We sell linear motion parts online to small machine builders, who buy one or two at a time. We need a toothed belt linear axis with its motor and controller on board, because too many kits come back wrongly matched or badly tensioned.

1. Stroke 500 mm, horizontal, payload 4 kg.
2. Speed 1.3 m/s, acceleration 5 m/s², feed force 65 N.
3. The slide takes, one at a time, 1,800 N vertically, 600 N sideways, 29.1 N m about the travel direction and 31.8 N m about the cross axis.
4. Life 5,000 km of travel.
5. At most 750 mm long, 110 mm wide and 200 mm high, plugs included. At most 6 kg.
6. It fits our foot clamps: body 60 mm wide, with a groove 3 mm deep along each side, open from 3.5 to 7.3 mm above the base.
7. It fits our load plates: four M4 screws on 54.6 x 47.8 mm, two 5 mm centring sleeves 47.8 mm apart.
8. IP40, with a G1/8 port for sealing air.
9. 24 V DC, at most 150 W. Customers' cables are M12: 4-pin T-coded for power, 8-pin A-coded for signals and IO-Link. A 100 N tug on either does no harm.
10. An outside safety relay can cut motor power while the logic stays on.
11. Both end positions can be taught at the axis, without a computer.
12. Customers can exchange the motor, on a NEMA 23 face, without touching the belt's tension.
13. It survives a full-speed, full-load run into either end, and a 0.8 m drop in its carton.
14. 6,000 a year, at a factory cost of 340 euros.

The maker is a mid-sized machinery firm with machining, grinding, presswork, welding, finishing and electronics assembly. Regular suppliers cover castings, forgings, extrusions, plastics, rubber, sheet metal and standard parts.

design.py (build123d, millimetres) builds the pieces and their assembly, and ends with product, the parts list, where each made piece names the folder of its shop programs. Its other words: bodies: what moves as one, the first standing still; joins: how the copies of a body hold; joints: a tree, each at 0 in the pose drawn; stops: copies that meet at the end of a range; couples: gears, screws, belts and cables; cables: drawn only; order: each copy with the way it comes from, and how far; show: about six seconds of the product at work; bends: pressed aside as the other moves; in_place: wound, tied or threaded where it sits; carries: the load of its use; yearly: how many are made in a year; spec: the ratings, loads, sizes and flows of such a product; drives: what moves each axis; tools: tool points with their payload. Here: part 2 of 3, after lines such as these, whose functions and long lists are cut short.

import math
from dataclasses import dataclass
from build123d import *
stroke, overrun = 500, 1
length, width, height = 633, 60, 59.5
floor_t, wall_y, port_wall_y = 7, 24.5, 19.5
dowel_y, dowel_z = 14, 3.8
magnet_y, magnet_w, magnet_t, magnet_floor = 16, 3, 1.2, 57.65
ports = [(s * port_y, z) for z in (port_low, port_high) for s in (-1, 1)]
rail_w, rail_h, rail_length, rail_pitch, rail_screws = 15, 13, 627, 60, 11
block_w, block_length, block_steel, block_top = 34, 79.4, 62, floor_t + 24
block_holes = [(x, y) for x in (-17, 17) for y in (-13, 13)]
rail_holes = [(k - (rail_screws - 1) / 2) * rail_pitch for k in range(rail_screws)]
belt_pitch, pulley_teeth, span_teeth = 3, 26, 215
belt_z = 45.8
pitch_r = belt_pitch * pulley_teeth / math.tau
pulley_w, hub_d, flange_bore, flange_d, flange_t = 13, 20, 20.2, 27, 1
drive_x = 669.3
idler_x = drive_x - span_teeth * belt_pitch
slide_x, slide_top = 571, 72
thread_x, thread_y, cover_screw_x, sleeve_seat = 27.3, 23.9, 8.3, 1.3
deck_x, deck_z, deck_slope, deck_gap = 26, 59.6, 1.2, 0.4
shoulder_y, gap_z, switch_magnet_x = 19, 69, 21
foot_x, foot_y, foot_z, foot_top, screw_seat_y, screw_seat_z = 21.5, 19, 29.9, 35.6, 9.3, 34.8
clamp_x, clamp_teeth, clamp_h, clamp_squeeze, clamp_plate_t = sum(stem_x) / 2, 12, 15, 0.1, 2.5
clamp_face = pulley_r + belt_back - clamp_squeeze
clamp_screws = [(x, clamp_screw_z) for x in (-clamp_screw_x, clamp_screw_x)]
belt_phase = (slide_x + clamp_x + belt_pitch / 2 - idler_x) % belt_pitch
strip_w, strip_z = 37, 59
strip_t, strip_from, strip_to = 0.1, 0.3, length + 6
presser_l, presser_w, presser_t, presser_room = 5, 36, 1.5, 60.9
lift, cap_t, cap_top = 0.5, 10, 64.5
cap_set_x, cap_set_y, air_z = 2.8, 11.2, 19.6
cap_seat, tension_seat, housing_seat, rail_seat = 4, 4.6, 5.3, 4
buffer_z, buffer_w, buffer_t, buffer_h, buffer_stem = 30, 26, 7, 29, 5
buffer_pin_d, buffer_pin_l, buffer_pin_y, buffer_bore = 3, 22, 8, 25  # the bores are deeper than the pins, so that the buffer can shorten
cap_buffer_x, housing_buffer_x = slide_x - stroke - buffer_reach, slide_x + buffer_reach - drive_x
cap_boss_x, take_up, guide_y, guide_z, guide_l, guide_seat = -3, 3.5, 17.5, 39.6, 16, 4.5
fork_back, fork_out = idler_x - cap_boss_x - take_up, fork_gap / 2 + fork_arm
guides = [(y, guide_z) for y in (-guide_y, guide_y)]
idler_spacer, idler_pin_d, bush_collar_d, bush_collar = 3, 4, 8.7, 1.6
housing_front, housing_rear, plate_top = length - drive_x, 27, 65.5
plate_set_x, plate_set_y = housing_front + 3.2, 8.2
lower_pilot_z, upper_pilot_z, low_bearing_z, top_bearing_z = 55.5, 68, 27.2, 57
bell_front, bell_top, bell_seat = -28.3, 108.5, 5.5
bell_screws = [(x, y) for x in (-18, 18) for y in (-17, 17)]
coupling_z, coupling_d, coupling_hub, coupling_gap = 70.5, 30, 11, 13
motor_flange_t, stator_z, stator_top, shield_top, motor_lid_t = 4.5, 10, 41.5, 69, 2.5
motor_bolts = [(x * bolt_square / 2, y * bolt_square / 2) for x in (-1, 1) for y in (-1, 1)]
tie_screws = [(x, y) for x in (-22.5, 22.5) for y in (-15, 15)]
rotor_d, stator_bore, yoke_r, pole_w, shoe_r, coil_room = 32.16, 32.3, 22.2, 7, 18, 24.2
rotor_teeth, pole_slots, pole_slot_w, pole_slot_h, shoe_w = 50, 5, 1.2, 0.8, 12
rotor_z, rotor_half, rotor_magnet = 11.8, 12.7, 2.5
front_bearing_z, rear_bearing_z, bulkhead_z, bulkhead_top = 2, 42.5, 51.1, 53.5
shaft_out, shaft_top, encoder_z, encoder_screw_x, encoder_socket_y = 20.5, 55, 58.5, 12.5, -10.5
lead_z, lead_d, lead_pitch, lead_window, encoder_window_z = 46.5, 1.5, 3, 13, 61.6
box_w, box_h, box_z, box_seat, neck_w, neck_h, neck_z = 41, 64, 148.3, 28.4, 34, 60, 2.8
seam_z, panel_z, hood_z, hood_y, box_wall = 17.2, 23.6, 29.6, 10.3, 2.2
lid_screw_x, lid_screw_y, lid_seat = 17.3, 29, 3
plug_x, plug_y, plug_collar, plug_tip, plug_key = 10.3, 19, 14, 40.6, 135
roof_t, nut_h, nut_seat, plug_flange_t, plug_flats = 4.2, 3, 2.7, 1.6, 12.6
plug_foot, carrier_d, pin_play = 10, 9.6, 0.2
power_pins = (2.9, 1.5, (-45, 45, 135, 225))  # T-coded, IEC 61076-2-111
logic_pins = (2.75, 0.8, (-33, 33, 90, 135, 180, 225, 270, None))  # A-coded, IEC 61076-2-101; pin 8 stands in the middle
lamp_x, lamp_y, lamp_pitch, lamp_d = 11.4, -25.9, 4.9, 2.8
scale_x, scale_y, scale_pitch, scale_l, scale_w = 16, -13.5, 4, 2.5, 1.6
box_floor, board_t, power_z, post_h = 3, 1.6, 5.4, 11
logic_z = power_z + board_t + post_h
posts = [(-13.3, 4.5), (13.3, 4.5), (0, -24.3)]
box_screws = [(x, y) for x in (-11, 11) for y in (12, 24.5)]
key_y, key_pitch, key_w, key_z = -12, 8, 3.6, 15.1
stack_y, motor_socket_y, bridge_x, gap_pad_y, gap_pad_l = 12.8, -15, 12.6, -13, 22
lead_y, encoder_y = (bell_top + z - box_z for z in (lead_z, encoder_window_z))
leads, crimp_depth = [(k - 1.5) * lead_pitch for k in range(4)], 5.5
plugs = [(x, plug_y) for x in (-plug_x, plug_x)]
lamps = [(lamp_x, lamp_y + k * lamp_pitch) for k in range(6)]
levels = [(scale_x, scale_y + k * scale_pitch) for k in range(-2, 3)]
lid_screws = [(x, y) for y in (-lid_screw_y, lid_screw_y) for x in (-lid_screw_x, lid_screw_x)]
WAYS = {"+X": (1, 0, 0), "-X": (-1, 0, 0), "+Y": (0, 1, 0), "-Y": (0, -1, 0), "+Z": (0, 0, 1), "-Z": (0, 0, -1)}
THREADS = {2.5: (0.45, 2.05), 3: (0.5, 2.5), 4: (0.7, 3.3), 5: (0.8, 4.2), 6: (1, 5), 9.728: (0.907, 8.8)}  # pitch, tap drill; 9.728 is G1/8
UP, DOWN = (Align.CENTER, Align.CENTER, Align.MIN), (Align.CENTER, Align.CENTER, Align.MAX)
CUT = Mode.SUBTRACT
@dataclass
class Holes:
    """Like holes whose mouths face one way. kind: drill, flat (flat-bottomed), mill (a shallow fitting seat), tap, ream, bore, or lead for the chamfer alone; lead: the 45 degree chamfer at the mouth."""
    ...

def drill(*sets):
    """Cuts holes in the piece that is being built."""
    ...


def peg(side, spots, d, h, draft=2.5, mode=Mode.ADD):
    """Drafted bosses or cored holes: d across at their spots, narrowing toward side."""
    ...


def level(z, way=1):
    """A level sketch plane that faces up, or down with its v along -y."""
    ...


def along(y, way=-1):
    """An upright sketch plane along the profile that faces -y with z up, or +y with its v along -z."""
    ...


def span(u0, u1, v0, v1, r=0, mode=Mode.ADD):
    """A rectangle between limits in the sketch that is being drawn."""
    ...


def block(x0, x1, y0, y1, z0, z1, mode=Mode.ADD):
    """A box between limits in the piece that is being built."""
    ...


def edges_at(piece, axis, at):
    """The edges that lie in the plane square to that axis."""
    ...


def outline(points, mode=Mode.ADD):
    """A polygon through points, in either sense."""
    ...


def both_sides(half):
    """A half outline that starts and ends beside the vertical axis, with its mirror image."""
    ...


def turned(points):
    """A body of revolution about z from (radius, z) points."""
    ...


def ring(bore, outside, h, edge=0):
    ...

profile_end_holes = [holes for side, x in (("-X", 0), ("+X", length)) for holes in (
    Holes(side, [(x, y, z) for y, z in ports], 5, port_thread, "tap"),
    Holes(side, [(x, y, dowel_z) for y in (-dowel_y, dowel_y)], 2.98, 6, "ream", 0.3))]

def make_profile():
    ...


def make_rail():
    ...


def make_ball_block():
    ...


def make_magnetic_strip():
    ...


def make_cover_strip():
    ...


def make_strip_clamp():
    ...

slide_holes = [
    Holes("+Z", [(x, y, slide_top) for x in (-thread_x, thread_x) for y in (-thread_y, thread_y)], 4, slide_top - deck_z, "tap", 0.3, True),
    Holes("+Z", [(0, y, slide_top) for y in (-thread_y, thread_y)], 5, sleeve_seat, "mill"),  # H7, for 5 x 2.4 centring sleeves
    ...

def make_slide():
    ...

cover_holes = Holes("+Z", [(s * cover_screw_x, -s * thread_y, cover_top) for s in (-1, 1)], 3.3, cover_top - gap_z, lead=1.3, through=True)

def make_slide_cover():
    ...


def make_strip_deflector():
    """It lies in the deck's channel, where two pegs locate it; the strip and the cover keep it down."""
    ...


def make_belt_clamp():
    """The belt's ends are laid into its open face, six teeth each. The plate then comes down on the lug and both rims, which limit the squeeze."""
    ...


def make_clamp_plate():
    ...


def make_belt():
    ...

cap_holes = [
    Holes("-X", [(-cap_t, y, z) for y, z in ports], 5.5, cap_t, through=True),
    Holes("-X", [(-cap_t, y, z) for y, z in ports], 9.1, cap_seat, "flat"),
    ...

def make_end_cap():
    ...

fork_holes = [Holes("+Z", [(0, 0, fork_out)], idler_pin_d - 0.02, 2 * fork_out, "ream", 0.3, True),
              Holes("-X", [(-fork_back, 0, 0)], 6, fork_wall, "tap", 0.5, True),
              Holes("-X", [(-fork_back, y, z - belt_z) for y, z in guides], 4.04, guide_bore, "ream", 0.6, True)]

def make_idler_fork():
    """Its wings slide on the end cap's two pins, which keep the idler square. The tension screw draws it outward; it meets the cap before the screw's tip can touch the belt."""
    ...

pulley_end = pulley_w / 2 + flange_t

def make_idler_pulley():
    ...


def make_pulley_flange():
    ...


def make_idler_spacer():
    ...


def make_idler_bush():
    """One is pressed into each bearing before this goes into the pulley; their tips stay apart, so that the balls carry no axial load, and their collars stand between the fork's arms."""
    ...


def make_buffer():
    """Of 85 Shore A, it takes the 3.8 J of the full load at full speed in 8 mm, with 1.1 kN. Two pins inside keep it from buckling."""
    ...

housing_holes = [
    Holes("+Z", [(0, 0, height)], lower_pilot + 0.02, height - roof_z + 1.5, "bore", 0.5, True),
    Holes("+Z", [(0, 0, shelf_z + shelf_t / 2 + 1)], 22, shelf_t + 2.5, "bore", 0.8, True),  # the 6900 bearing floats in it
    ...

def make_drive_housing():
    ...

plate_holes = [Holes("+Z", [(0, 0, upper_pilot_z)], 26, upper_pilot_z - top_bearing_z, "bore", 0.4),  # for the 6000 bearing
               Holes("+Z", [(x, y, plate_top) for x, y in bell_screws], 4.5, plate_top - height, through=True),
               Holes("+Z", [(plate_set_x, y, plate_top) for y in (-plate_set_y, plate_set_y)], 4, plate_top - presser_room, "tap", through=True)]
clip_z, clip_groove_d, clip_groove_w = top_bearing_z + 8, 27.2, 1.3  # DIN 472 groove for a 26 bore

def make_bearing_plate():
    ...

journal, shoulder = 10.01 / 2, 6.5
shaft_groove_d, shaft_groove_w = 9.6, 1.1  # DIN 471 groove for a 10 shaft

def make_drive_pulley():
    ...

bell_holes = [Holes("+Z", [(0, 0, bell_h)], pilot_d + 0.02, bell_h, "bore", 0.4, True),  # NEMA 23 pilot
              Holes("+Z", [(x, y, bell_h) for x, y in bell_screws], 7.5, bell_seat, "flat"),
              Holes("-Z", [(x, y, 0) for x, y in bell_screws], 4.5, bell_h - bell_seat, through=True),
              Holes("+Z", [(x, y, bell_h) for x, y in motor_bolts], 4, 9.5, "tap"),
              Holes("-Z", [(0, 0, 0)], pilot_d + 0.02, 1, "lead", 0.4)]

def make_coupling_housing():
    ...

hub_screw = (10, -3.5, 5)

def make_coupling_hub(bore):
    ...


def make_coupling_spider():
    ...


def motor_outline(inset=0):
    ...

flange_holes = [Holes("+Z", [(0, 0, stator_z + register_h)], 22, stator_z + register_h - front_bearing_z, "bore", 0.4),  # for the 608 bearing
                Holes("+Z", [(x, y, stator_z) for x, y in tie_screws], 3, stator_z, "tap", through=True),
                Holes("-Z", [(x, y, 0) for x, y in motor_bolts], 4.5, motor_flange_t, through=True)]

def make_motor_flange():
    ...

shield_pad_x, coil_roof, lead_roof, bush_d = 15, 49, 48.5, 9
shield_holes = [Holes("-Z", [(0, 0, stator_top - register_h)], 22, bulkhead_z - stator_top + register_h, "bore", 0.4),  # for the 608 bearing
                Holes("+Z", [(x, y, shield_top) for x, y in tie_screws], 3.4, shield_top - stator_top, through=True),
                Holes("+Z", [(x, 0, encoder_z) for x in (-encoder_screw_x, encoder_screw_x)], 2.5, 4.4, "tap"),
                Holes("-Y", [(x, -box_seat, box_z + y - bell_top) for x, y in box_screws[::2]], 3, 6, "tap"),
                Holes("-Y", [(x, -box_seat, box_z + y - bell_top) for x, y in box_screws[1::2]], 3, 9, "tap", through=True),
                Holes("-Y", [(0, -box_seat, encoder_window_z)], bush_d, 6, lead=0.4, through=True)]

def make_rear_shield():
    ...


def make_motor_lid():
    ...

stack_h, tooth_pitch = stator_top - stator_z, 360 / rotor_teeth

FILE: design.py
def make_stator():
    plan = motor_outline()
    with BuildPart() as stator:
        with BuildSketch():
            add(plan)
            RegularPolygon(yoke_r, 8, major_radius=False, rotation=22.5, mode=CUT)  # eight toothed poles
            with PolarLocations(0, 8):
                outline(both_sides([(pole_w / 2, yoke_r + 1), (pole_w / 2, shoe_r), (shoe_w / 2, shoe_r - 0.8), (shoe_w / 2 - 1, shoe_r - 3.8)]))
            Circle(stator_bore / 2, mode=CUT)
            for k in range(8):
                with PolarLocations(stator_bore / 2, pole_slots, 45 * k - (pole_slots - 1) / 2 * tooth_pitch, pole_slots * tooth_pitch):
                    Rectangle(2 * pole_slot_h, pole_slot_w, mode=CUT)
            with Locations(*tie_screws):
                Circle(1.7, mode=CUT)
        extrude(amount=stack_h)
    return stator.part


def make_coil_former():
    with BuildPart() as former:
        with BuildSketch():
            RegularPolygon(yoke_r, 8, major_radius=False, rotation=22.5)
            RegularPolygon(yoke_r - 0.8, 8, major_radius=False, rotation=22.5, mode=CUT)
            Circle(coil_room - 0.5, mode=Mode.INTERSECT)
            with PolarLocations(0, 8):
                span(-5, 5, shoe_r - 0.2, shoe_r + 0.5)
        extrude(amount=4.6)
        with BuildSketch():
            with PolarLocations(0, 8):
                span(-pole_w / 2, pole_w / 2, shoe_r, yoke_r - 0.5)
        extrude(amount=0.8)
    return former.part


def make_coil():
    with BuildPart() as coil:
        with BuildSketch(Plane.XZ.offset(shoe_r + 0.55)):
            RectangleRounded(pole_w + 7, stack_h + 8.6, 3.8)
            Rectangle(pole_w + 0.05, stack_h + 1.6, mode=CUT)
        extrude(amount=yoke_r - shoe_r - 1.4)
    return coil.part


def make_rotor():
    with BuildPart() as rotor:
        for z, turn in ((0, 0), (rotor_half + rotor_magnet, tooth_pitch / 2)):  # two toothed halves, half a pitch apart
            with BuildSketch(level(z)):
                Circle(rotor_d / 2)
                with PolarLocations(rotor_d / 2, rotor_teeth, turn):
                    Rectangle(1.8, 1.1, mode=CUT)
            extrude(amount=rotor_half)
        with Locations((0, 0, rotor_half)):
            Cylinder(rotor_d / 2 - 1.5, rotor_magnet, align=UP)
        Cylinder(5, stack_h, align=UP, mode=CUT)
    return rotor.part


# Journals are 8 k5; the rotor is pressed on the middle.
motor_journal, rotor_seat, magnet_pocket = 8.005 / 2, 10.03 / 2, (6.1, 1.5)
motor_shaft = [(motor_journal - 0.5, -shaft_out), (motor_journal, 0.5 - shaft_out), (motor_journal, front_bearing_z + 7), (rotor_seat - 0.3, front_bearing_z + 7), (rotor_seat, front_bearing_z + 7.5),
               (rotor_seat, rear_bearing_z - 0.5), (rotor_seat - 0.3, rear_bearing_z), (motor_journal, rear_bearing_z), (motor_journal, shaft_top - 0.3), (motor_journal - 0.3, shaft_top)]


def make_motor_shaft():
    blank = turned([(0, -shaft_out), *motor_shaft, (0, shaft_top)])
    with BuildPart() as shaft:
        add(blank)
        drill(Holes("+Z", [(0, 0, shaft_top)], *magnet_pocket, "flat"))
    return shaft.part


def make_cable_bush():
    """Its flange lies on the controller's floor, and its barb springs out inside the motor."""
    r, neck = bush_d / 2 + 0.1, box_floor + 5.3
    return turned([(3, -1), (r + 1.4, -1), (r + 1.4, 0), (r, 0), (r, neck), (r + 0.6, neck), (r - 0.4, neck + 1.5), (3, neck + 1.5)])


grommet_t, grommet_h = 5.8, 1.1 * (lead_roof - stator_top)


def make_lead_grommet():
    """Squeezed between stator and rear shield, it grips the four phase leads."""
    with BuildPart() as grommet:
        with BuildSketch() as face:
            outline(both_sides([(lead_window / 2 + 0.2, 0), (lead_window / 2 - 0.3, grommet_h)]))
            fillet(face.vertices(), 0.4)
        extrude(amount=grommet_t, taper=1)
        drill(Holes("+Z", [(x, lead_z - stator_top, grommet_t) for x in leads], lead_d, grommet_t))
    return grommet.part


def make_wave_washer():
    """Waved, 2.4 high when free; in its gap of 1.6 it preloads both bearings."""
    t, h = 0.2, 1.8
    flat, wave = ring(16, 21.5, h), [(x, (h - t) / 2 * (1 + math.cos(x * math.tau / 14))) for x in range(-12, 13)]
    with BuildPart() as washer:
        with BuildSketch(Plane.XZ):
            with BuildLine():
                Spline(*wave)
                Spline(*[(x, z + t) for x, z in wave])
                for x, z in (wave[0], wave[-1]):
                    Line((x, z), (x, z + t))
            make_face()
        extrude(amount=12, both=True)
        add(flat, mode=Mode.INTERSECT)
    return washer.part


def make_encoder_board():
    with BuildPart() as board:
        with BuildSketch():
            RectangleRounded(33, 23, 3)
            with Locations((-encoder_screw_x, 0), (encoder_screw_x, 0)):
                Circle(1.35, mode=CUT)
        extrude(amount=board_t)
    return board.part


# ---------------------------------------------------------------- controller

box_draft, box_corner = 1.3, 2


def key_notches():
    """What the controller's wall loses for the three keys."""
    with BuildPart() as notches:
        with BuildSketch(level(seam_z, -1)):
            with Locations(*[(box_w / 2 - 1, -key_y + k * key_pitch) for k in (-1, 0, 1)]):
                Rectangle(5, key_w + 1)
        extrude(amount=seam_z - key_z + key_w / 2 + 0.3, taper=3)
    return notches.part


def cast_controller_body():
    notches, narrow = key_notches(), 2 * (seam_z - neck_z) * math.tan(math.radians(box_draft))
    with BuildPart() as body:
        with BuildSketch(level(seam_z, -1)):
            RectangleRounded(box_w, box_h, box_corner)
        extrude(amount=seam_z - neck_z, taper=box_draft)
        with BuildSketch():
            RectangleRounded(neck_w, neck_h, box_corner)
        with BuildSketch(level(neck_z)):
            RectangleRounded(box_w - narrow, box_h - narrow, box_corner - narrow / 2)
        loft(ruled=True)
        with BuildSketch(level(seam_z, -1)) as room:
            Rectangle(box_w - 2 * box_wall, box_h - 2 * box_wall)
            with Locations(*lid_screws):
                Circle(3.2, mode=CUT)
            fillet(room.vertices(), 1.6)
        extrude(amount=seam_z - box_floor, taper=2.5, mode=CUT)
        fillet(edges_at(body, "Z", box_floor), 0.8)
        peg("+Z", [(x, y, box_floor) for x, y in posts], 6, power_z - box_floor, 6)
        with BuildSketch(level(box_floor, -1)):  # windows for the phase leads and the encoder cable
            with Locations((0, -lead_y)):
                RectangleRounded(lead_window + 3, 7, 2)
            with Locations((0, -encoder_y)):
                Circle(4.8)
        extrude(amount=box_floor, taper=5, mode=CUT)
        add(notches, mode=CUT)
    return body.part


body_holes = [Holes("+Z", [(x, y, seam_z) for x, y in lid_screws], 2.5, 8, "tap"),
              Holes("+Z", [(x, y, power_z) for x, y in posts], 2.5, power_z, "tap", through=True),
              Holes("+Z", [(x, y, box_floor) for x, y in box_screws], 3.4, box_floor, lead=1.25, through=True)]


def make_controller_body():
    casting = cast_controller_body()
    with BuildPart() as body:
        add(casting)
        drill(*body_holes)
    return body.part


def lid_shape(inset):
    """The lid's outside, or with an inset the room inside it: a flat panel, and a hood that blends up to the plugs."""
    panel, hood, flank = panel_z - inset, hood_z - (roof_t if inset else 0), 35
    reach = (hood - panel) * math.tan(math.radians(flank))
    with BuildPart() as form:
        block(-box_w, box_w, -box_h, 2 * box_h, seam_z, panel)
        with BuildSketch(level(panel)):
            x = box_w / 2 + 0.5 + reach - inset / 2
            span(-x, x, hood_y - reach + inset / 2, box_h, 9 + reach - inset / 2)
        extrude(amount=hood - panel, taper=flank)
        fillet([e for e in form.edges().filter_by_position(Axis.Z, panel - 0.01, panel + 0.01) if abs(e.center().X) < box_w - 1 and -1 < e.center().Y < box_h + 1], 4 + inset)
        fillet(form.edges().group_by(Axis.Z)[-1], 1)
        with BuildSketch(level(seam_z)) as plan:
            wall = box_wall if inset else 0
            RectangleRounded(box_w - 2 * wall, box_h - 2 * wall, box_corner)
            if inset:
                with Locations(*lid_screws):
                    Circle(4.1, mode=CUT)
                fillet([v for v in plan.vertices()], 1)
        extrude(amount=hood - seam_z + 1, taper=2.7 if inset else box_draft, mode=Mode.INTERSECT)
    return form.part


lid_t = 2
lid_seats = [(x, y, (hood_z if y > 0 else panel_z) - lid_seat) for x, y in lid_screws]
lid_holes = [Holes("+Z", lid_seats[:2], 2.9, panel_z - lid_seat - seam_z, through=True), Holes("+Z", lid_seats[2:], 2.9, hood_z - lid_seat - seam_z, through=True)]
roof_inside = hood_z - roof_t


def cast_controller_lid():
    outside, inside = lid_shape(0), lid_shape(lid_t)
    with BuildPart() as lid:
        add(outside)
        add(inside, mode=CUT)
        for x, y, z in lid_seats:  # the screws sit in open corner pockets
            with BuildSketch(level(z + lid_seat, -1)):
                span(x - math.copysign(2.9, x), x * 1.5, math.copysign(2.9, y) - y, -y * 1.3, 2.9)
            extrude(amount=lid_seat, taper=4, mode=CUT)
        with BuildSketch(level(roof_inside + 0.2, -1)):  # ribs that keep the plugs from turning
            for s in (-1, 1):
                span(s * 1.5, s * (plug_x - plug_flats / 2 - 0.1), -plug_y - 4.5, -plug_y + 4.5, 0.8)
        extrude(amount=plug_flange_t, taper=4)
        peg("+Z", [(x, y, roof_inside - 1) for x, y in plugs], 12.6, roof_t + 1, 3, CUT)
        peg("-Z", [(x, y, hood_z) for x, y in plugs], plug_collar + 0.7, nut_seat, 4, CUT)
        peg("+Z", [(x, y, panel_z - lid_t) for x, y in lamps], lamp_d + 0.3, lid_t, 4, CUT)
        with BuildSketch(level(panel_z - lid_t)):  # the bars between the five windows are the scale's ticks
            with Locations(*levels):
                RectangleRounded(scale_w + 0.3, scale_l + 0.3, 0.6)
        extrude(amount=lid_t, taper=4, mode=CUT)
    return lid.part


def make_controller_lid():
    casting = cast_controller_lid()
    with BuildPart() as lid:
        add(casting)
        drill(*lid_holes)
    return lid.part


guide_t = 1


def make_light_guide():
    with BuildPart() as guide:
        with BuildSketch(level(0, -1)):
            x0, x1, y0, y1 = lamp_x - 2.4, scale_x + 1.5, lamp_y - 2.2, lamps[-1][1] + 2.2
            outline([(x0, -y0), (lamp_x + 1, -y0), (lamp_x + 1.9, -lamp_y), (lamp_x + 3.6, -lamp_y - 1.7), (x1, -lamp_y - 1.7), (x1, -y1), (x0, -y1)])
        extrude(amount=guide_t, taper=2)
        peg("+Z", [(x, y, 0) for x, y in lamps], lamp_d - 0.1, lid_t - 0.2, 4)
        with BuildSketch():
            with Locations(*levels):
                RectangleRounded(scale_w - 0.1, scale_l - 0.1, 0.5)
        extrude(amount=lid_t - 0.2, taper=4)
    return guide.part


key_t, key_proud, key_seat = 1, 0.3, box_w / 2 - box_wall - 0.55


def make_key_strip():
    with BuildPart() as keys:
        with BuildSketch(level(0, -1)):
            RectangleRounded(2 * key_pitch + key_w + 3, key_w + 1.4, 1)
        extrude(amount=key_t)
        with BuildSketch():
            with GridLocations(key_pitch, 0, 3, 1):
                RectangleRounded(key_w, key_w, 0.8)
        extrude(amount=box_w / 2 + key_proud - key_seat)
    return keys.part


switch_body, switch_stem, switch_h = 2.56, 0.84, 3.3
switches = [(key_seat - key_t - switch_stem - switch_body / 2, key_y + k * key_pitch) for k in (-1, 0, 1)]


def make_key_switch():
    """Side-push tactile switch, hanging under the board."""
    with BuildPart() as switch:
        Box(switch_body, 4.5, switch_h, align=DOWN)
        block(0, switch_body / 2 + switch_stem, -1, 1, -1.05, -2.25)
    return switch.part


def board_outline(w, h, notch):
    with BuildSketch() as plan:
        Rectangle(w, h)
        for x, y in lid_screws:
            span(x - math.copysign(notch, x), 2 * x, y - math.copysign(notch, y), 2 * y, 3.5, CUT)
        with Locations(*posts):
            Circle(1.35, mode=CUT)
    return plan.sketch


def make_power_board():
    plan = board_outline(34.6, 57.6, 4.3)
    with BuildPart() as board:
        with BuildSketch():
            add(plan)
            span(-lead_window / 2, lead_window / 2, lead_y - 4.5, lead_y + 2, 1.5, CUT)
            span(-5, 5, encoder_y - 4, box_h, 2, CUT)
            with Locations(*[(x, motor_socket_y + 4.32) for x in (-2.35, 2.35)]):  # pegs of the Micro-Fit socket
                Circle(1.5, mode=CUT)
        extrude(amount=board_t)
    return board.part


def make_logic_board():
    plan = board_outline(35.4, 58.4, 4.6)
    with BuildPart() as board:
        with BuildSketch():
            add(plan)
            for x, pins in ((-plug_x, power_pins), (plug_x, logic_pins)):
                with Locations(*[(x + u, plug_y + v) for u, v in pin_circle(*pins)]):
                    Circle((pins[1] + pin_play) / 2, mode=CUT)
        extrude(amount=board_t)
    return board.part


def make_plug_shell():
    """Crimped on its contact carrier. The nut draws its flange against the lid, which so takes the cable's push, pull and twist; its nose has the M12 x 1 thread of IEC 61076-2."""
    tip, foot = plug_tip - roof_inside, -plug_flange_t
    blank = turned([(carrier_d / 2, foot), (plug_collar / 2, foot), (plug_collar / 2, 0), (6, 0), (6, tip - 1.3), (5.2, tip), (carrier_d / 2, tip)])
    with BuildPart() as shell:
        add(blank)
        block(-plug_flats / 2, plug_flats / 2, -plug_collar, plug_collar, foot, tip, Mode.INTERSECT)
        with Locations(Rot(0, 0, plug_key) * Pos(6, 0, tip)):  # marks the key
            Box(1.6, 1, 3, mode=CUT)
    return shell.part


def make_plug_nut():
    blank = ring(12, plug_collar, nut_h, 0.2)
    with BuildPart() as nut:
        add(blank)
        block(-0.6, 0.6, -plug_collar, plug_collar, nut_h - 1, nut_h, CUT)
    return nut.part


def pin_circle(circle_r, _, angles):
    """Where a round plug's pins stand, seen from the cable."""
    return [(0, 0) if a is None else (circle_r * math.cos(math.radians(plug_key + a)), circle_r * math.sin(math.radians(plug_key + a))) for a in angles]


def make_m12_plug(pins, keys):
    """The contact carrier stands on the logic board. keys: the coding ribs, each with its angle from the main one and its width."""
    tip, foot = plug_tip - 0.3 - logic_z - board_t, roof_inside - plug_flange_t - logic_z - board_t
    floor = tip - 8.7
    cup = turned([(0, 0), (plug_foot / 2, 0), (plug_foot / 2, foot), (carrier_d / 2, foot), (carrier_d / 2, tip), (4.2, tip), (4.2, floor), (0, floor)])
    with BuildPart() as carrier:
        add(cup)
        for angle, wide in keys:
            with Locations(Rot(0, 0, plug_key + angle) * Pos(3.9, 0, floor)):
                Box(1, wide, 8, align=UP)
        with Locations(*[(x, y, floor) for x, y in pin_circle(*pins)]):
            Cylinder(pins[1] / 2, 6.5, align=UP)
    return carrier.part


def make_socket(w, h, deep, mouth_w, mouth_h, mouth_deep):
    """A board socket with its mouth on z = 0, facing +z."""
    with BuildPart() as socket:
        Box(w, h, deep, align=DOWN)
        Box(mouth_w, mouth_h, mouth_deep, align=DOWN, mode=CUT)
    return socket.part


def make_plug(mouth_w, mouth_h, mouth_deep, w, h, out, leads=()):
    """A crimp housing; leads: where single wires run in to their contacts."""
    with BuildPart() as plug:
        Box(mouth_w + 0.03, mouth_h + 0.03, mouth_deep, align=DOWN)  # friction lock
        Box(w, h, out, align=UP)
        for x in leads:
            drill(Holes("+Z", [(x, 0, out)], 2, out + crimp_depth))
    return plug.part


def make_stack_header():
    with BuildPart() as header:
        Box(16, 4, post_h - 5, align=UP)
        with GridLocations(2, 2, 8, 2):
            Box(0.5, 0.5, post_h - 1, align=UP)
    return header.part


def make_stack_socket():
    with BuildPart() as socket:
        Box(16.4, 4, 4.5, align=DOWN)
        with Locations((0, 0, -0.5)):
            with GridLocations(2, 2, 8, 2):
                Box(0.5, 0.5, 4, align=DOWN, mode=CUT)
    return socket.part


def make_standoff():
    with BuildPart() as post:
        with BuildSketch():
            RegularPolygon(2.25, 6, major_radius=False)
        extrude(amount=post_h)
        Cylinder(1.25, 6, align=DOWN)
        drill(Holes("+Z", [(0, 0, post_h)], 2.5, 6, "flat"))
    return post.part


def make_thermal_pad():
    with BuildPart() as pad:
        Box(7.5, gap_pad_l, 3, align=UP)  # the power board squeezes it by a fifth
    return pad.part


# ---------------------------------------------------------------- standard parts

BEARINGS = {"6000": (10, 15.1, 26, 8), "6900": (10, 13.8, 22, 6), "608": (8, 12.5, 22, 7), "696": (6, 8.9, 15, 5)}  # bore, inner ring, outside, width


def make_inner_ring(size):
    bore, split, _, wide = BEARINGS[size]
    r, mid = split / 2, wide / 2
    return turned([(bore / 2, 0), (r, 0), (r, mid - 0.8), (r + 0.6, mid - 0.3), (r + 0.6, mid + 0.3), (r, mid + 0.8), (r, wide), (bore / 2, wide)])


def make_outer_ring(size):
    _, split, outside, wide = BEARINGS[size]
    r, R, mid = split / 2 + 0.3, outside / 2, wide / 2
    return turned([(r, 0), (R - 0.3, 0), (R, 0.3), (R, wide - 0.3), (R - 0.3, wide), (r, wide), (r, mid + 0.6), (r + 0.35, mid + 0.3), (r + 0.35, mid - 0.3), (r, mid - 0.6)])


def make_screw(d, long, head_d, head_h, recess, kind="star"):
    """head_h 0 gives a countersunk head, and head_d = d a set screw. The recess is hexalobular, or a hexagon of that width across flats."""
    r, R, tip = d / 2, head_d / 2, 0.12 * d
    head = [(r, 0), (R, 0), (R, head_h * 0.85), (R - head_h * 0.15, head_h)] if head_h else [(r, r - R), (R, 0)] if R > r else [(r, 0)]
    if kind == "button":
        head = [(r, 0), (R, 0), (R, 0.2), (R * 0.8, head_h * 0.65), (R * 0.42, head_h)]
    blank = turned([(0, -long), (r - tip, -long), (r, tip - long), *head, (0, head_h)])
    with BuildPart() as screw:
        add(blank)
        with BuildSketch(level(head_h)):
            if kind == "star":
                Circle(recess / 2)
                with PolarLocations(recess * 0.54, 6):
                    Circle(recess * 0.18, mode=CUT)
            else:
                RegularPolygon(recess / 2, 6, major_radius=False)
        extrude(amount=-(0.55 * head_h or 0.39 * d), mode=CUT)
    return screw.part


def make_dowel(d, long):
    return turned([(0, 0), (0.4 * d, 0), (d / 2, 0.1 * d), (d / 2, long - 0.1 * d), (0.4 * d, long), (0, long)])


def make_headed_pin(d, long, head_d, head_h):
    return turned([(0, -long), (0.4 * d, -long), (d / 2, 0.1 * d - long), (d / 2, 0), (head_d / 2, 0), (head_d / 2, head_h), (0, head_h)])


def make_magnet(d, h):
    return turned([(0, 0), (d / 2 - 0.15, 0), (d / 2, 0.2), (d / 2, h - 0.2), (d / 2 - 0.15, h), (0, h)])


def make_circlip(bore, outside, t):
    blank = ring(bore, outside, t)
    with BuildPart() as clip:
        add(blank)
        block(0, outside, -bore / 8, bore / 8, 0, t, CUT)
    return clip.part


def make_port_plug():
    with BuildPart() as plug:
        Cylinder(9.728 / 2, 5.8, align=DOWN)
        chamfer(plug.edges().filter_by(GeomType.CIRCLE), 0.4)
        Box(1.2, 7.5, 2.5, align=DOWN, mode=CUT)
        with BuildSketch():
            RegularPolygon(2.5, 6, major_radius=False)
        extrude(amount=-1, mode=CUT)
    return plug.part


def facing(side, x, y, z):
    """The place of a screw whose head faces that side."""
    return Plane((x, y, z), z_dir=WAYS[side]).location


at_slide, at_drive, at_idler, at_motor = Pos(slide_x, 0, 0), Pos(drive_x, 0, 0), Pos(idler_x, 0, belt_z), Pos(drive_x, 0, bell_top)
at_box = Plane((drive_x, -box_seat, box_z), x_dir=(1, 0, 0), z_dir=(0, -1, 0)).location
at_pulley, in_mesh = Pos(drive_x, 0, belt_z), Rot(0, 0, -math.degrees(belt_phase / pitch_r))
at_low_hub, at_top_hub = Pos(drive_x, 0, coupling_z), Pos(drive_x, 0, coupling_z + 2 * coupling_hub + coupling_gap) * Rot(180, 0, 90)
at_motor_socket = at_box * Pos(0, motor_socket_y + 8.9, power_z + board_t + 2.2) * Rot(-90, 0, 0)
at_encoder_sockets = [at_motor * Pos(0, encoder_socket_y, encoder_z + board_t + 1.45) * Rot(90, 0, 0), at_box * Pos(0, encoder_y, logic_z - 4.25) * Rot(180, 0, 90)]
set_top = strip_z + strip_t + presser_t + 4

if __name__ == "__main__":
    magnetic_strip, strip_clamp, deflector, buffer = make_magnetic_strip(), make_strip_clamp(), make_strip_deflector(), make_buffer()
    flange, bush, coil, former = make_pulley_flange(), make_idler_bush(), make_coil(), make_coil_former()
    plug_shell, plug_nut, guide_pin, buffer_pin = make_plug_shell(), make_plug_nut(), make_dowel(4, guide_l), make_dowel(buffer_pin_d, buffer_pin_l)
    standoff, thermal_pad, key_switch, dowel, switch_magnet = make_standoff(), make_thermal_pad(), make_key_switch(), make_dowel(3, 10), make_magnet(4, 2)
    inner, outer = ({size: make(size) for size in BEARINGS} for make in (make_inner_ring, make_outer_ring))

    rail_screw, cap_screw, block_screw = make_screw(5, 10, 8.5, 3.7, 4.5), make_screw(5, 16, 8.5, 3.7, 4.5), make_screw(4, 8, 7, 2.8, 2.5, "hex")
    housing_screw, bell_screw = make_screw(5, 70, 8.5, 5, 4, "hex"), make_screw(4, 50, 7, 4, 3, "hex")
    motor_bolt, clamp_screw, hub_clamp_screw = make_screw(4, 12, 7, 4, 3, "hex"), make_screw(3, 16, 5.5, 3, 2.5, "hex"), make_screw(3, 12, 5.5, 3, 2.5, "hex")
    set_screw = make_screw(4, 4, 4, 0, 2, "hex")
    sunk_screw, tie_screw = make_screw(3, 8, 5.6, 0, 2.8), make_screw(3, 70, 5.6, 0, 2.8)
    short_lid_screw, long_lid_screw, board_screw = make_screw(2.5, 10, 4.5, 2.1, 2.4), make_screw(2.5, 16, 4.5, 2.1, 2.4), make_screw(2.5, 5, 4.7, 1.4, 1.5, "button")
    encoder_socket, encoder_plug = make_socket(8, 2.9, 4.25, 6.6, 1.9, 3.2), make_plug(6.6, 1.9, 3.2, 7, 2.8, 1.8)
    assembly = Compound(children=[
        Location() * make_profile(),  # Profile-1
        *[Pos(length / 2, y, magnet_floor) * magnetic_strip for y in (-magnet_y, magnet_y)],  # Magnetic strip
        *[Pos(x, y, dowel_z) * Rot(0, 90, 0) * dowel for x in (-4, length - 6) for y in (-dowel_y, dowel_y)],  # Dowel
        Pos(length / 2, 0, floor_t) * make_rail(),  # Rail-1
        *[facing("-Z", length / 2 + x, 0, rail_seat) * rail_screw for x in rail_holes],  # Rail screw
        at_slide * Pos(0, 0, floor_t) * make_ball_block(),  # Ball block-1
        at_slide * make_slide(),  # Slide-1
        *[at_slide * Pos(x, y, screw_seat_z) * block_screw for x, y in block_holes],  # Block screw
        *[at_slide * Pos(s * switch_magnet_x, s * thread_y, deck_z + 0.9) * switch_magnet for s in (-1, 1)],  # Switch magnet
        at_slide * make_belt_clamp(),  # Belt clamp-1
        at_slide * along(clamp_face + clamp_plate_t).location * make_clamp_plate(),  # Clamp plate-1
        *[at_slide * facing("+Y", x, clamp_face + clamp_plate_t, z) * clamp_screw for x, z in clamp_screws],  # Clamp screw
        *[at_slide * Rot(0, 0, a) * deflector for a in (0, 180)],  # Strip deflector
        at_slide * make_slide_cover(),  # Slide cover-1
        *[at_slide * Pos(x, y, z - 0.15) * sunk_screw for x, y, z in cover_holes.spots],  # Cover screw
        at_slide * make_cover_strip(),  # Cover strip-1
        *[Pos(x, 0, strip_z + strip_t) * strip_clamp for x in (cap_set_x + 0.1, drive_x + plate_set_x)],  # Strip clamp
        *[Pos(x, s * y, set_top) * set_screw for x, y in ((cap_set_x, cap_set_y), (drive_x + plate_set_x, plate_set_y)) for s in (-1, 1)],  # Set screw
        Pos((drive_x + idler_x) / 2, 0, belt_z) * make_belt(),  # Belt-1
        Location() * make_end_cap(),  # End cap-1
        *[facing("-X", cap_seat - cap_t, y, z) * cap_screw for y, z in ports],  # Cap screw
        facing("-X", tension_seat - cap_t, 0, belt_z) * make_screw(6, 12, 10, 4.4, 5.6),  # Tension screw-1
        Pos(0.2 - cap_t, 0, air_z) * Rot(0, -90, 0) * make_port_plug(),  # Port plug-1
        *[Pos(x, 0, buffer_z) * Rot(0, a, 0) * buffer for x, a in ((cap_buffer_x, 90), (drive_x + housing_buffer_x, -90))],  # Buffer
        *[Pos(x, y, buffer_z) * Rot(0, 90, 0) * buffer_pin for x in (cap_buffer_x - buffer_stem, drive_x + housing_buffer_x + buffer_stem - buffer_pin_l) for y in (-buffer_pin_y, buffer_pin_y)],  # Buffer pin
        *[Pos(cap_boss_x - guide_seat, y, z) * Rot(0, 90, 0) * guide_pin for y, z in guides],  # Guide pin
        at_idler * make_idler_fork(),  # Idler fork-1
        at_idler * Pos(0, 0, fork_out) * make_headed_pin(idler_pin_d, 22, 6, 1),  # Idler pin-1
        at_idler * in_mesh * make_idler_pulley(),  # Idler pulley-1
        *[at_idler * Pos(0, 0, z) * inner["696"] for z in (-pulley_w / 2, idler_spacer / 2)],  # Idler bearing inner
        *[at_idler * Pos(0, 0, z) * outer["696"] for z in (-pulley_w / 2, idler_spacer / 2)],  # Idler bearing outer
        at_idler * Pos(0, 0, -idler_spacer / 2) * make_idler_spacer(),  # Idler spacer-1
        *[at_idler * Rot(a, 0, 0) * bush for a in (180, 0)],  # Idler bush
        *[at * Pos(0, 0, z) * flange for at in (at_idler, at_pulley) for z in (-pulley_end, pulley_w / 2)],  # Pulley flange
        at_drive * make_drive_housing(),  # Drive housing-1
        *[at_drive * facing("+X", housing_rear - housing_seat, y, z) * housing_screw for y, z in ports],  # Housing screw
        at_pulley * in_mesh * make_drive_pulley(),  # Drive pulley-1
        at_drive * Pos(0, 0, low_bearing_z) * inner["6900"],  # Lower bearing inner-1
        at_drive * Pos(0, 0, low_bearing_z) * outer["6900"],  # Lower bearing outer-1
        at_drive * make_bearing_plate(),  # Bearing plate-1
        at_drive * Pos(0, 0, top_bearing_z) * inner["6000"],  # Upper bearing inner-1
        at_drive * Pos(0, 0, top_bearing_z) * outer["6000"],  # Upper bearing outer-1
        at_drive * Pos(0, 0, clip_z) * make_circlip(22, clip_groove_d, 1.2),  # Bore circlip-1
        at_drive * Pos(0, 0, clip_z) * make_circlip(shaft_groove_d, 13.2, 1),  # Shaft circlip-1
        at_low_hub * make_coupling_hub(2 * journal),  # Pulley hub-1
        at_top_hub * make_coupling_hub(2 * motor_journal),  # Motor hub-1
        *[at * facing("-Y", *hub_screw) * hub_clamp_screw for at in (at_low_hub, at_top_hub)],  # Hub screw
        at_low_hub * Pos(0, 0, coupling_hub + 1.5) * make_coupling_spider(),  # Coupling spider-1
        at_drive * Pos(0, 0, plate_top) * make_coupling_housing(),  # Coupling housing-1
        *[at_drive * Pos(x, y, bell_top - bell_seat) * bell_screw for x, y in bell_screws],  # Coupling housing screw
        at_motor * make_motor_flange(),  # Motor flange-1
        *[at_motor * Pos(x, y, motor_flange_t) * motor_bolt for x, y in motor_bolts],  # Motor bolt
        at_motor * Pos(0, 0, stator_z) * make_stator(),  # Stator-1
        *[at_motor * place * former for place in (Pos(0, 0, stator_top), Pos(0, 0, stator_z) * Rot(180, 0, 0))],  # Coil former
        *[at_motor * Pos(0, 0, stator_z + stack_h / 2) * Rot(0, 0, 45 * k) * coil for k in range(8)],  # Coil
        at_motor * Pos(0, 0, rotor_z) * make_rotor(),  # Rotor-1
        at_motor * make_motor_shaft(),  # Motor shaft-1
        *[at_motor * Pos(0, 0, z) * inner["608"] for z in (front_bearing_z, rear_bearing_z)],  # Motor bearing inner
        *[at_motor * Pos(0, 0, z) * outer["608"] for z in (front_bearing_z, rear_bearing_z)],  # Motor bearing outer
        at_motor * Pos(0, 0, bulkhead_z - 1.7) * make_wave_washer(),  # Wave washer-1
        at_motor * make_rear_shield(),  # Rear shield-1
        at_motor * Plane((0, -box_seat, stator_top), x_dir=(-1, 0, 0), z_dir=(0, 1, 0)).location * make_lead_grommet(),  # Lead grommet-1
        at_motor * facing("+Y", 0, -box_seat - box_floor, encoder_window_z) * make_cable_bush(),  # Cable bush-1
        at_motor * Pos(0, 0, shaft_top - magnet_pocket[1]) * make_magnet(6, 2.5),  # Encoder magnet-1
        at_motor * Pos(0, 0, encoder_z) * make_encoder_board(),  # Encoder board-1
        *[at_motor * Pos(x, 0, encoder_z + board_t) * board_screw for x in (-encoder_screw_x, encoder_screw_x)],  # Encoder screw
        *[at * encoder_socket for at in at_encoder_sockets],  # Encoder socket
        *[at * encoder_plug for at in at_encoder_sockets],  # Encoder plug
        at_motor * Pos(0, 0, shield_top) * make_motor_lid(),  # Motor lid-1
        *[at_motor * Pos(x, y, shield_top + motor_lid_t - 0.15) * tie_screw for x, y in tie_screws],  # Tie screw
        at_box * make_controller_body(),  # Controller body-1
        *[at_box * Pos(x, y, box_floor - 0.15) * sunk_screw for x, y in box_screws],  # Controller screw
        *[at_box * Pos(x, gap_pad_y, box_floor) * thermal_pad for x in (-bridge_x, bridge_x)],  # Thermal pad
        at_box * Pos(0, 0, power_z) * make_power_board(),  # Power board-1
        at_motor_socket * make_socket(15.6, 4.4, 9.9, 12.4, 3, 7),  # Motor socket-1
        at_motor_socket * make_plug(12.4, 3, 7, 12.8, 4.2, 7, leads),  # Motor plug-1
        at_box * Pos(0, stack_y, power_z + board_t) * make_stack_header(),  # Stacking header-1
        at_box * Pos(0, stack_y, logic_z) * make_stack_socket(),  # Stacking socket-1
        *[at_box * Pos(x, y, power_z + board_t) * standoff for x, y in posts],  # Standoff
        at_box * Pos(0, 0, logic_z) * make_logic_board(),  # Logic board-1
        *[at_box * Pos(x, y, logic_z + board_t) * board_screw for x, y in posts],  # Board screw
        at_box * Pos(-plug_x, plug_y, logic_z + board_t) * make_m12_plug(power_pins, [(0, 1.8), (180, 0.9)]),  # Power plug-1
        at_box * Pos(plug_x, plug_y, logic_z + board_t) * make_m12_plug(logic_pins, [(0, 1.2)]),  # Logic plug-1
        at_box * Pos(-plug_x, plug_y, roof_inside) * plug_shell,  # Power plug shell-1
        at_box * Pos(plug_x, plug_y, roof_inside) * plug_shell,  # Logic plug shell-1
        *[at_box * Pos(x, y, hood_z - nut_seat) * plug_nut for x, y in plugs],  # Plug nut
        *[at_box * Pos(x, y, logic_z) * key_switch for x, y in switches],  # Key switch
        at_box * Plane((key_seat, key_y, key_z), x_dir=(0, 1, 0), z_dir=(1, 0, 0)).location * make_key_strip(),  # Key strip-1
        at_box * Pos(0, 0, panel_z - lid_t) * make_light_guide(),  # Light guide-1
        at_box * make_controller_lid(),  # Controller lid-1
        *[at_box * Pos(*seat) * short_lid_screw for seat in lid_seats[:2]],  # Short lid screw
        *[at_box * Pos(*seat) * long_lid_screw for seat in lid_seats[2:]],  # Long lid screw
    ])


def copies(name, count, first=1):
    return [f"{name}-{k}" for k in range(first, first + count)]


def threads(holes):
    """The threads of these holes, from the mouth inward."""
    return [{"male": False, "d": h.d, "pitch": THREADS[h.d][0], "from": list(spot), "to": [p - w * h.depth for p, w in zip(spot, WAYS[h.side])]}
            for h in holes if h.kind == "tap" for spot in h.spots]


def made(folder, material, finish, holes=(), **more):
    return {"folder": folder, "material": material, "finish": finish, **({"threads": threads(holes)} if threads(holes) else {}), **more}


def star_screw(name, d, long, sunk=0):
    return {"bought": name, "material": "steel", "finish": "zinc steel", "threads": [{"male": True, "d": d, "pitch": THREADS[d][0], "from": [0, 0, -sunk], "to": [0, 0, -long]}]}


def bought(name, material, finish, grams, **more):
    return {"bought": name, "material": material, "finish": finish, "grams": grams, **more}


def step(names, side, travel):
    return {"put": [names] if isinstance(names, str) else names, "from": list(WAYS[side]), "travel": travel}


def point(place, *spot):
    return [round(v, 2) for v in (place * Pos(*spot)).position]


def bearing(name, k=1):
    return [f"{name} bearing inner-{k}", f"{name} bearing outer-{k}"]


die_cast, grey_paint, extruded = "aluminium A380", "#d2d3d5 paint", "aluminium 6063-T6"
guide = "ball rail guide size 15, rail 627 tapped from below, long block 13.4 kN"
motor_kit = "frameless hybrid stepper motor 57, 1.8 deg, 24 V 5.3 A, 1.1 N m"
coupling = "backlash-free jaw coupling size 14, 30 x 35, bores 8 and 10, 7.5 N m"
power_plug, logic_plug = (f"M12 panel plug for boards, rear mounting, {kind}" for kind in ("4 pins, T-coded, 12 A", "8 pins, A-coded, 2 A"))
shell_thread = [{"male": True, "d": 12, "pitch": 1, "from": [0, 0, 0.5], "to": [0, 0, plug_tip - roof_inside]}]
hub_thread = threads([Holes("-Y", [(hub_screw[0], 0.5, hub_screw[2])], 3, 9, "tap")])
stator_kit = ["Stator-1", *copies("Coil former", 2), *copies("Coil", 8)]
feed, loop_r = belt_pitch * pulley_teeth, 7.6

product = {
    "name": "Toothed belt axis with integrated stepper drive, size 60, 500 mm stroke",
    "yearly": 6000,
    "pieces": {
        "Profile": made("profile", extruded, "anodised aluminium", profile_end_holes),
        "Slide": made("slide", die_cast, "aluminium", slide_holes),
        "Slide cover": made("slide_cover", "acetal (POM)", "#d8d9da plastic"),
        "Strip deflector": made("strip_deflector", "acetal (POM)", "white plastic"),
        "Belt clamp": made("belt_clamp", die_cast, "aluminium"),
        "Clamp plate": made("clamp_plate", "stainless steel 304", "stainless steel"),
        "Cover strip": made("cover_strip", "stainless spring steel 301", "stainless steel", flexible=True),  # hard-rolled, and so magnetic
        "Strip clamp": made("strip_clamp", "stainless spring steel 301", "stainless steel"),
        "End cap": made("end_cap", die_cast, grey_paint, cap_holes),
        "Buffer": made("buffer", "TPU", "#d9b24a plastic"),
        "Idler fork": made("idler_fork", extruded, "aluminium", fork_holes),
        "Idler pulley": made("idler_pulley", "stainless steel 304", "stainless steel"),
        "Idler spacer": made("idler_spacer", "stainless steel 303", "stainless steel"),
        "Idler bush": made("idler_bush", "stainless steel 303", "stainless steel"),
        "Pulley flange": made("pulley_flange", "stainless steel 304", "stainless steel"),
        "Drive housing": made("drive_housing", die_cast, grey_paint, housing_holes),
        "Drive pulley": made("drive_pulley", "stainless steel 304", "stainless steel"),
        "Bearing plate": made("bearing_plate", die_cast, "#c8c9cb paint", plate_holes),
        "Coupling housing": made("coupling_housing", extruded, "anodised aluminium", bell_holes),
        "Motor flange": made("motor_flange", die_cast, "aluminium", flange_holes),
        "Motor shaft": made("motor_shaft", "stainless steel 303", "stainless steel"),
        "Rear shield": made("rear_shield", die_cast, "aluminium", shield_holes),
        "Lead grommet": made("lead_grommet", "silicone", "black rubber"),
        "Motor lid": made("motor_lid", "aluminium 5052-H32", "anodised aluminium"),
        "Controller body": made("controller_body", die_cast, "#202022 paint", body_holes),
        "Controller lid": made("controller_lid", die_cast, "#c8c9cb paint"),
        "Light guide": made("light_guide", "PC", "#8c8e90 plastic"),
        "Key strip": made("key_strip", "silicone", "dark grey plastic"),
        "Encoder board": made("encoder_board", "FR4", "green plastic"),
        "Power board": made("power_board", "FR4", "green plastic"),
        "Logic board": made("logic_board", "FR4", "green plastic"),
        "Rail": bought(guide, "hardened steel", "steel", 830, threads=threads([Holes("-Z", [(x, 0, 0) for x in rail_holes], 5, 8.5, "tap")])),
        "Ball block": bought(guide, "hardened steel", "steel", 250, threads=threads([Holes("+Z", [(x, y, block_top - floor_t) for x, y in block_holes], 4, 5.5, "tap")])),
        "Belt": bought("open-ended toothed belt HTD 3M, 12 wide, 456 teeth, polychloroprene with glass cords", "rubber CR", "black rubber", 40),
        "Magnetic strip": bought("flexible magnetic strip 3 x 1.2, self-adhesive", "ferrite", "dark grey plastic", 8.4),
        "Port plug": bought("blanking plug G1/8", "PA6", "#1789d6 plastic", 0.5, threads=[{"male": True, "d": 9.728, "pitch": 0.907, "from": [0, 0, 0], "to": [0, 0, -5.8]}]),
        "Pulley hub": bought(coupling, "aluminium", "aluminium", 20, threads=hub_thread),
        "Motor hub": bought(coupling, "aluminium", "aluminium", 21, threads=hub_thread),
        "Coupling spider": bought(coupling, "TPU", "red plastic", 4),
        "Stator": bought(motor_kit, "electrical steel", "#1a1a1b paint", 330),
        "Coil former": bought(motor_kit, "PA6", "white plastic", 2),
        "Coil": bought(motor_kit, "copper", "copper", 8),
        "Rotor": bought(motor_kit, "electrical steel", "steel", 145),
        "Wave washer": bought("wave washer 16 x 21.5 x 0.2, three waves, 2.4 high", "spring steel", "blackened steel", 0.3, flexible=True),
        "Bore circlip": bought("circlip DIN 472 26 x 1.2", "spring steel", "blackened steel", 1.6, flexible=True),
        "Shaft circlip": bought("circlip DIN 471 10 x 1", "spring steel", "blackened steel", 0.4, flexible=True),
        "Power plug": bought(power_plug, "PA6", "black plastic", 3),
        "Logic plug": bought(logic_plug, "PA6", "black plastic", 2.5),
        "Power plug shell": bought(power_plug, "brass", "steel", 5, threads=shell_thread),
        "Logic plug shell": bought(logic_plug, "brass", "steel", 5, threads=shell_thread),
        "Plug nut": bought("slotted ring nut M12 x 1 for panel plugs, 14 x 3", "brass", "steel", 1, threads=[{"male": False, "d": 12, "pitch": 1, "from": [0, 0, nut_h], "to": [0, 0, 0]}]),
        "Motor socket": bought("board socket, 4 pins, 3 mm pitch, keyed, 8.5 A", "PA6", "black plastic", 1.2),
        "Motor plug": bought("crimp housing, 4 pins, 3 mm pitch, keyed, 8.5 A", "PA6", "black plastic", 0.8),
        "Encoder socket": bought("board socket, 6 pins, 1 mm pitch, keyed", "PA6", "white plastic", 0.1),
        "Encoder plug": bought("crimp housing, 6 pins, 1 mm pitch, keyed", "PA6", "white plastic", 0.1),
        "Stacking header": bought("stacking pin header 2 x 8, 2 mm pitch, 3 A a pin", "PA6", "black plastic", 1),
        "Stacking socket": bought("socket strip 2 x 8, 2 mm pitch, 3 A a pin", "PA6", "black plastic", 0.7),
        "Cable bush": bought("slit rubber grommet for a 9 hole, bore 6", "rubber NBR", "black rubber", 0.5),
        "Key switch": bought("side-push tactile switch 4.5 x 3.4, 3.5 N, 50 mA", "PA6", "black plastic", 0.1),
        "Thermal pad": bought("thermal gap pad 7.5 x 22 x 3, 3 W/mK, self-adhesive", "silicone", "#8fa7c0 plastic", 1.1),
        "Standoff": bought("hexagon spacer M2.5 x 11, male and female", "brass", "brass", 1.6, threads=[
            {"male": True, "d": 2.5, "pitch": 0.45, "from": [0, 0, 0], "to": [0, 0, -6]}, *threads([Holes("+Z", [(0, 0, post_h)], 2.5, 6, "tap")])]),
        **{f"{name} bearing {part}": {"bought": f"BEARING {size}"} for name, size in (("Upper", "6000"), ("Lower", "6900"), ("Motor", "608"), ("Idler", "696")) for part in ("inner", "outer")},  # sealed, greased for life; the idler's are ordered with C3 clearance, since both of their rings are pressed
        "Dowel": {"bought": "ISO2338 3x10"},
        "Guide pin": {"bought": f"ISO2338 4x{guide_l}"},
        "Buffer pin": {"bought": f"ISO2338 {buffer_pin_d}x{buffer_pin_l}"},
        "Idler pin": bought("headed dowel pin 4 m6 x 22, head 6 x 1", "hardened steel", "steel", 2.4),
        "Switch magnet": {"bought": "MAGNET 4x2"},
        "Encoder magnet": {"bought": "MAGNET 6x2.5"},  # magnetised across its diameter
        # Set and clamp screws go in with medium thread locker.
        "Set screw": {"bought": "ISO4026 M4x4"},
        "Clamp screw": {"bought": "ISO4762 M3x16"},
        "Housing screw": {"bought": "ISO4762 M5x70", "finish": "zinc steel"},
        "Coupling housing screw": {"bought": "ISO4762 M4x50"},
        "Motor bolt": {"bought": "ISO4762 M4x12", "finish": "zinc steel"},
        "Hub screw": {"bought": "ISO4762 M3x12"},
        "Encoder screw": {"bought": "ISO7380 M2.5x5"},
        "Board screw": {"bought": "ISO7380 M2.5x5"},
        "Rail screw": star_screw("hexalobular cheese head screw ISO 14580 M5 x 10, with locking patch", 5, 10),
        "Cap screw": star_screw("hexalobular cheese head screw ISO 14580 M5 x 16", 5, 16),
        "Tension screw": star_screw("hexalobular cheese head screw ISO 14580 M6 x 12, with locking patch", 6, 12),
        "Block screw": star_screw("low hexagon socket head screw DIN 7984 M4 x 8, with locking patch", 4, 8),
        "Short lid screw": star_screw("hexalobular cheese head screw ISO 14580 M2.5 x 10", 2.5, 10),
        "Long lid screw": star_screw("hexalobular cheese head screw ISO 14580 M2.5 x 16", 2.5, 16),
        "Cover screw": star_screw("hexalobular countersunk screw ISO 14581 M3 x 8, with locking patch", 3, 8, 1.3),
        "Controller screw": star_screw("hexalobular countersunk screw ISO 14581 M3 x 8, with locking patch", 3, 8, 1.3),
        "Tie screw": star_screw("hexalobular countersunk screw ISO 14581 M3 x 70", 3, 70, 1.3),
    },
    "bodies": {
        "frame": ["Profile-1"],
        "slide": ["Slide-1", "Ball block-1", "Slide cover-1", *copies("Block screw", 4), *copies("Switch magnet", 2), "Belt clamp-1",
                  *copies("Clamp screw", 2), "Clamp plate-1", *copies("Strip deflector", 2), *copies("Cover screw", 2)],
        "drive shaft": ["Drive pulley-1", "Pulley flange-3", "Pulley flange-4", "Lower bearing inner-1", "Upper bearing inner-1", "Shaft circlip-1", "Pulley hub-1", "Motor hub-1",
                        *copies("Hub screw", 2), "Coupling spider-1", "Motor shaft-1", "Rotor-1", *copies("Motor bearing inner", 2), "Encoder magnet-1"],
        "idler": ["Idler pulley-1", "Pulley flange-1", "Pulley flange-2", *copies("Idler bearing outer", 2), "Idler spacer-1"],
    },
    "joins": [
        *[[name, "Profile-1", "glue"] for name in copies("Magnetic strip", 2)],
        *[[name, "Profile-1", "press"] for name in copies("Dowel", 4)],
        *[[name, "Slide-1", "glue"] for name in copies("Switch magnet", 2)],
        ["Buffer-1", "End cap-1", "press"], ["Buffer-2", "Drive housing-1", "press"], ["Idler pin-1", "Idler fork-1", "press"],
        *[[name, "End cap-1", "press"] for name in copies("Guide pin", 2)],
        *[[name, "End cap-1", "press"] for name in copies("Buffer pin", 2)],
        *[[name, "Drive housing-1", "press"] for name in copies("Buffer pin", 2, 3)],
        *[[name, "Idler pulley-1", "press"] for name in copies("Idler bearing outer", 2)],
        *[[f"Idler bush-{k}", f"Idler bearing inner-{k}", "press"] for k in (1, 2)],
        *[[name, "Idler pulley-1", "weld"] for name in copies("Pulley flange", 2)],  # laser spot welds
        *[[name, "Drive pulley-1", "weld"] for name in copies("Pulley flange", 2, 3)],
        ["Lower bearing inner-1", "Drive pulley-1", "press"], ["Upper bearing inner-1", "Drive pulley-1", "press"],
        ["Pulley hub-1", "Drive pulley-1", "clamp"], ["Motor hub-1", "Motor shaft-1", "clamp"],
        *[[name, "Motor shaft-1", "press"] for name in ("Rotor-1", *copies("Motor bearing inner", 2))],
        ["Encoder magnet-1", "Motor shaft-1", "glue"], ["Cable bush-1", "Rear shield-1", "snap"], ["Light guide-1", "Controller lid-1", "glue"],
        ["Encoder socket-1", "Encoder board-1", "solder"],
        *[[name, "Power board-1", "solder"] for name in ("Motor socket-1", "Stacking header-1")],
        *[[name, "Logic board-1", "solder"] for name in ("Encoder socket-2", "Stacking socket-1", "Power plug-1", "Logic plug-1", *copies("Key switch", 3))],
        *[[f"Encoder plug-{k}", f"Encoder socket-{k}", "press"] for k in (1, 2)], ["Motor plug-1", "Motor socket-1", "press"],  # held by their own locks and pulled by hand
        *[[name, "Controller body-1", "glue"] for name in copies("Thermal pad", 2)],
    ],
    "joints": [
        {"name": "slide", "type": "slide", "on": "frame", "moves": "slide", "at": [slide_x, 0, floor_t + rail_h], "axis": [1, 0, 0], "range": [-stroke - overrun, overrun]},
        {"name": "motor", "type": "hinge", "on": "frame", "moves": "drive shaft", "at": [drive_x, 0, belt_z], "axis": [0, 0, 1]},
        {"name": "idler", "type": "hinge", "on": "frame", "moves": "idler", "at": [idler_x, 0, belt_z], "axis": [0, 0, 1]},
    ],
    "stops": [{"joint": "slide", "at": -stroke - overrun, "between": ["Slide-1", "Buffer-1"]}, {"joint": "slide", "at": overrun, "between": ["Slide-1", "Buffer-2"]}],
    "couples": [{"follows": "motor", "drive": "slide", "ratio": -360 / feed, "between": ["Drive pulley-1", "Belt clamp-1"], "belt": "Belt-1"},
                {"follows": "idler", "drive": "motor", "between": ["Idler pulley-1", "Drive pulley-1"], "belt": "Belt-1"}],
    "bends": [["Cover strip-1", name] for name in ("Slide-1", "Slide cover-1", *copies("Strip deflector", 2))],
    "drives": [{"joint": "slide", "by": ["Stator-1", "Rotor-1"], "rated": 65, "peak": 80, "speed": 1300, "brake": False}],
    "tools": [{"on": "Slide-1", "at": [slide_x, 0, slide_top], "payload_kg": 4}],
    "carries": [{"on": ["Slide-1"], "newtons": 1800}],
    # It stands on its profile; at work, the user's clamps hold it down by the lower side grooves
    # Load rail: 24 V 5.3 A from the T-coded plug, through a 6.3 A fuse and the stacking header to the two bridges on the power board.
    #   An outside safety relay cuts this rail to stop the axis; there is no brake. Above 29.5 V a chopper turns the motor's braking energy into heat in an 8.2 ohm 25 W resistor.
    # Logic rail: 24 V 0.3 A from the A-coded plug, through a 0.5 A resettable fuse and a diode, to the two short-circuit-proof PNP outputs, the IO-Link transceiver and a 3.3 V 0.6 A step-down converter on the logic board.
    # Motor phases A and B: one bridge of four 10 milliohm transistors each, chopped at 8 A, over four 0.5 mm2 leads to the motor socket.
    # Encoder: 3.3 V and SPI from the microcontroller, over the six-core cable, whose loop lets the logic board be lifted and unplugged. The temperature sensor is on the power board.
    "cables": [
        *[{"d": lead_d, "finish": f"{colour} plastic", "through": [
            ["frame", point(at_motor, x, -yoke_r, lead_z), [0, -1, 0]],
            ["frame", point(at_box, x, lead_y, box_floor + 1), [0, -1, 0]],
            ["frame", point(at_motor_socket, x, 0, 7), [0, 0, -1]],
            ["frame", point(at_motor_socket, x, 0, -crimp_depth), [0, 0, -1]]]} for x, colour in zip(leads, ("black", "green", "red", "blue"))],
        {"d": 2.4, "finish": "grey plastic", "through": [
            ["frame", point(at_encoder_sockets[0], 0, 0, 1.8), [0, -1, 0]],
            *[["frame", point(at_motor, x, encoder_socket_y - 1.8 + y, encoder_window_z + z), way] for x, y, z, way in (
                (loop_r, -loop_r, 0.3, [1, 0, 0]), (2 * loop_r, 0, 1.5, [0, 1, 0]), (2 * loop_r, 12, 4, [0, 1, 0]), (loop_r, 12 + loop_r, 4.5, [-1, 0, 0]), (0, 12, 4.5, [0, -1, 0]))],
            ["frame", point(at_box, -1.2, encoder_y + 0.8, -4), [0, -1, 0]],
            ["frame", point(at_encoder_sockets[1], 0, 0, 1.8), [0, -1, 0]]]},
    ],
    "order": [
        {"put": ["Profile-1"]},
        step(copies("Magnetic strip", 2), "+Z", 10),
        step(copies("Dowel", 2), "-X", 15), step(copies("Dowel", 2, 3), "+X", 15),
        {"group": "drive train", "steps": [  # laid out on a bench fixture, where the belt and its clamp lie open
            {"put": ["Rail-1", "Ball block-1"]},
            {"group": "slide", "steps": [{"put": ["Slide-1"]}, step(copies("Switch magnet", 2), "-Z", 45)]},
            step("@slide", "+Z", 20), *[{"put": [f"Block screw-{k}"], "path": [[0, 0, 12], [0, 2 * y, 0]]} for k, (_, y) in enumerate(block_holes, 1)],  # in from the side, and driven through the deck
            step(copies("Strip deflector", 2), "+Z", 15), step("Belt clamp-1", "+Y", 30),
            {"group": "head", "steps": [
                {"put": ["Drive housing-1"]}, step(copies("Buffer pin", 2, 3), "-X", 25), step("Buffer-2", "-X", 40),
                {"group": "cartridge", "steps": [  # both bearings are pressed on while the shaft's far end stands on the anvil
                    {"put": ["Drive pulley-1"]}, step("Pulley flange-3", "-Z", 20), step("Pulley flange-4", "+Z", 35), step(bearing("Lower"), "-Z", 12),
                    {"group": "plate", "steps": [{"put": ["Bearing plate-1"]}, step(bearing("Upper"), "+Z", 15), step("Bore circlip-1", "+Z", 10)]},
                    step("@plate", "+Z", 35), step("Shaft circlip-1", "+Z", 25), step("Pulley hub-1", "+Z", 20), step("Hub screw-1", "-Y", 35)]},
                step("@cartridge", "+Z", 50), step("Coupling spider-1", "+Z", 15),
                step("Coupling housing-1", "+Z", 40), step(copies("Coupling housing screw", 4), "+Z", 65)]},
            step("@head", "+X", 40),
            {"group": "tensioner", "steps": [
                {"put": ["Idler fork-1"]},
                {"group": "idler", "steps": [
                    {"put": ["Idler pulley-1"]}, step("Pulley flange-1", "-Z", 5), step("Pulley flange-2", "+Z", 5),
                    # Each bush is pressed in while its inner ring lies on a hollow anvil; the bearings are then pressed in by their outer rings
                    {"group": "lower idler bearing", "steps": [{"put": bearing("Idler")}, step("Idler bush-1", "-Z", 12)]},
                    {"group": "upper idler bearing", "steps": [{"put": bearing("Idler", 2)}, step("Idler bush-2", "+Z", 12)]},
                    step("@lower idler bearing", "+Z", 20), step("Idler spacer-1", "+Z", 15), step("@upper idler bearing", "+Z", 12)]},
                step("@idler", "+X", 25), step("Idler pin-1", "+Z", 30)]},
            step("@tensioner", "-X", 45), {"put": ["Belt-1"], "in_place": "threaded"}, step("Clamp plate-1", "+Y", 20), step(copies("Clamp screw", 2), "+Y", 25)]},
        step("@drive train", "+X", 650),  # a rod in the fork's thread draws the belt through
        step(copies("Housing screw", 4), "+X", 85), step(copies("Rail screw", rail_screws), "-Z", 20),
        {"put": ["Cover strip-1"], "in_place": "threaded"},  # laid over the deflectors, its end pushed under the bearing plate
        step("Strip clamp-1", "+Z", 10), {"put": ["Strip clamp-2"], "path": [[-7, 0, 0], [0, 0, 15]]},
        {"group": "cap", "steps": [{"put": ["End cap-1"]}, step(copies("Buffer pin", 2), "+X", 25), step("Buffer-1", "+X", 40), step(copies("Guide pin", 2), "+X", 20)]},
        step("@cap", "-X", 45), step(copies("Cap screw", 4), "-X", 25), step("Tension screw-1", "-X", 20), step("Port plug-1", "-X", 12),
        step("Slide cover-1", "+Z", 20), step(copies("Cover screw", 2), "+Z", 15), step(copies("Set screw", 4), "+Z", 10),
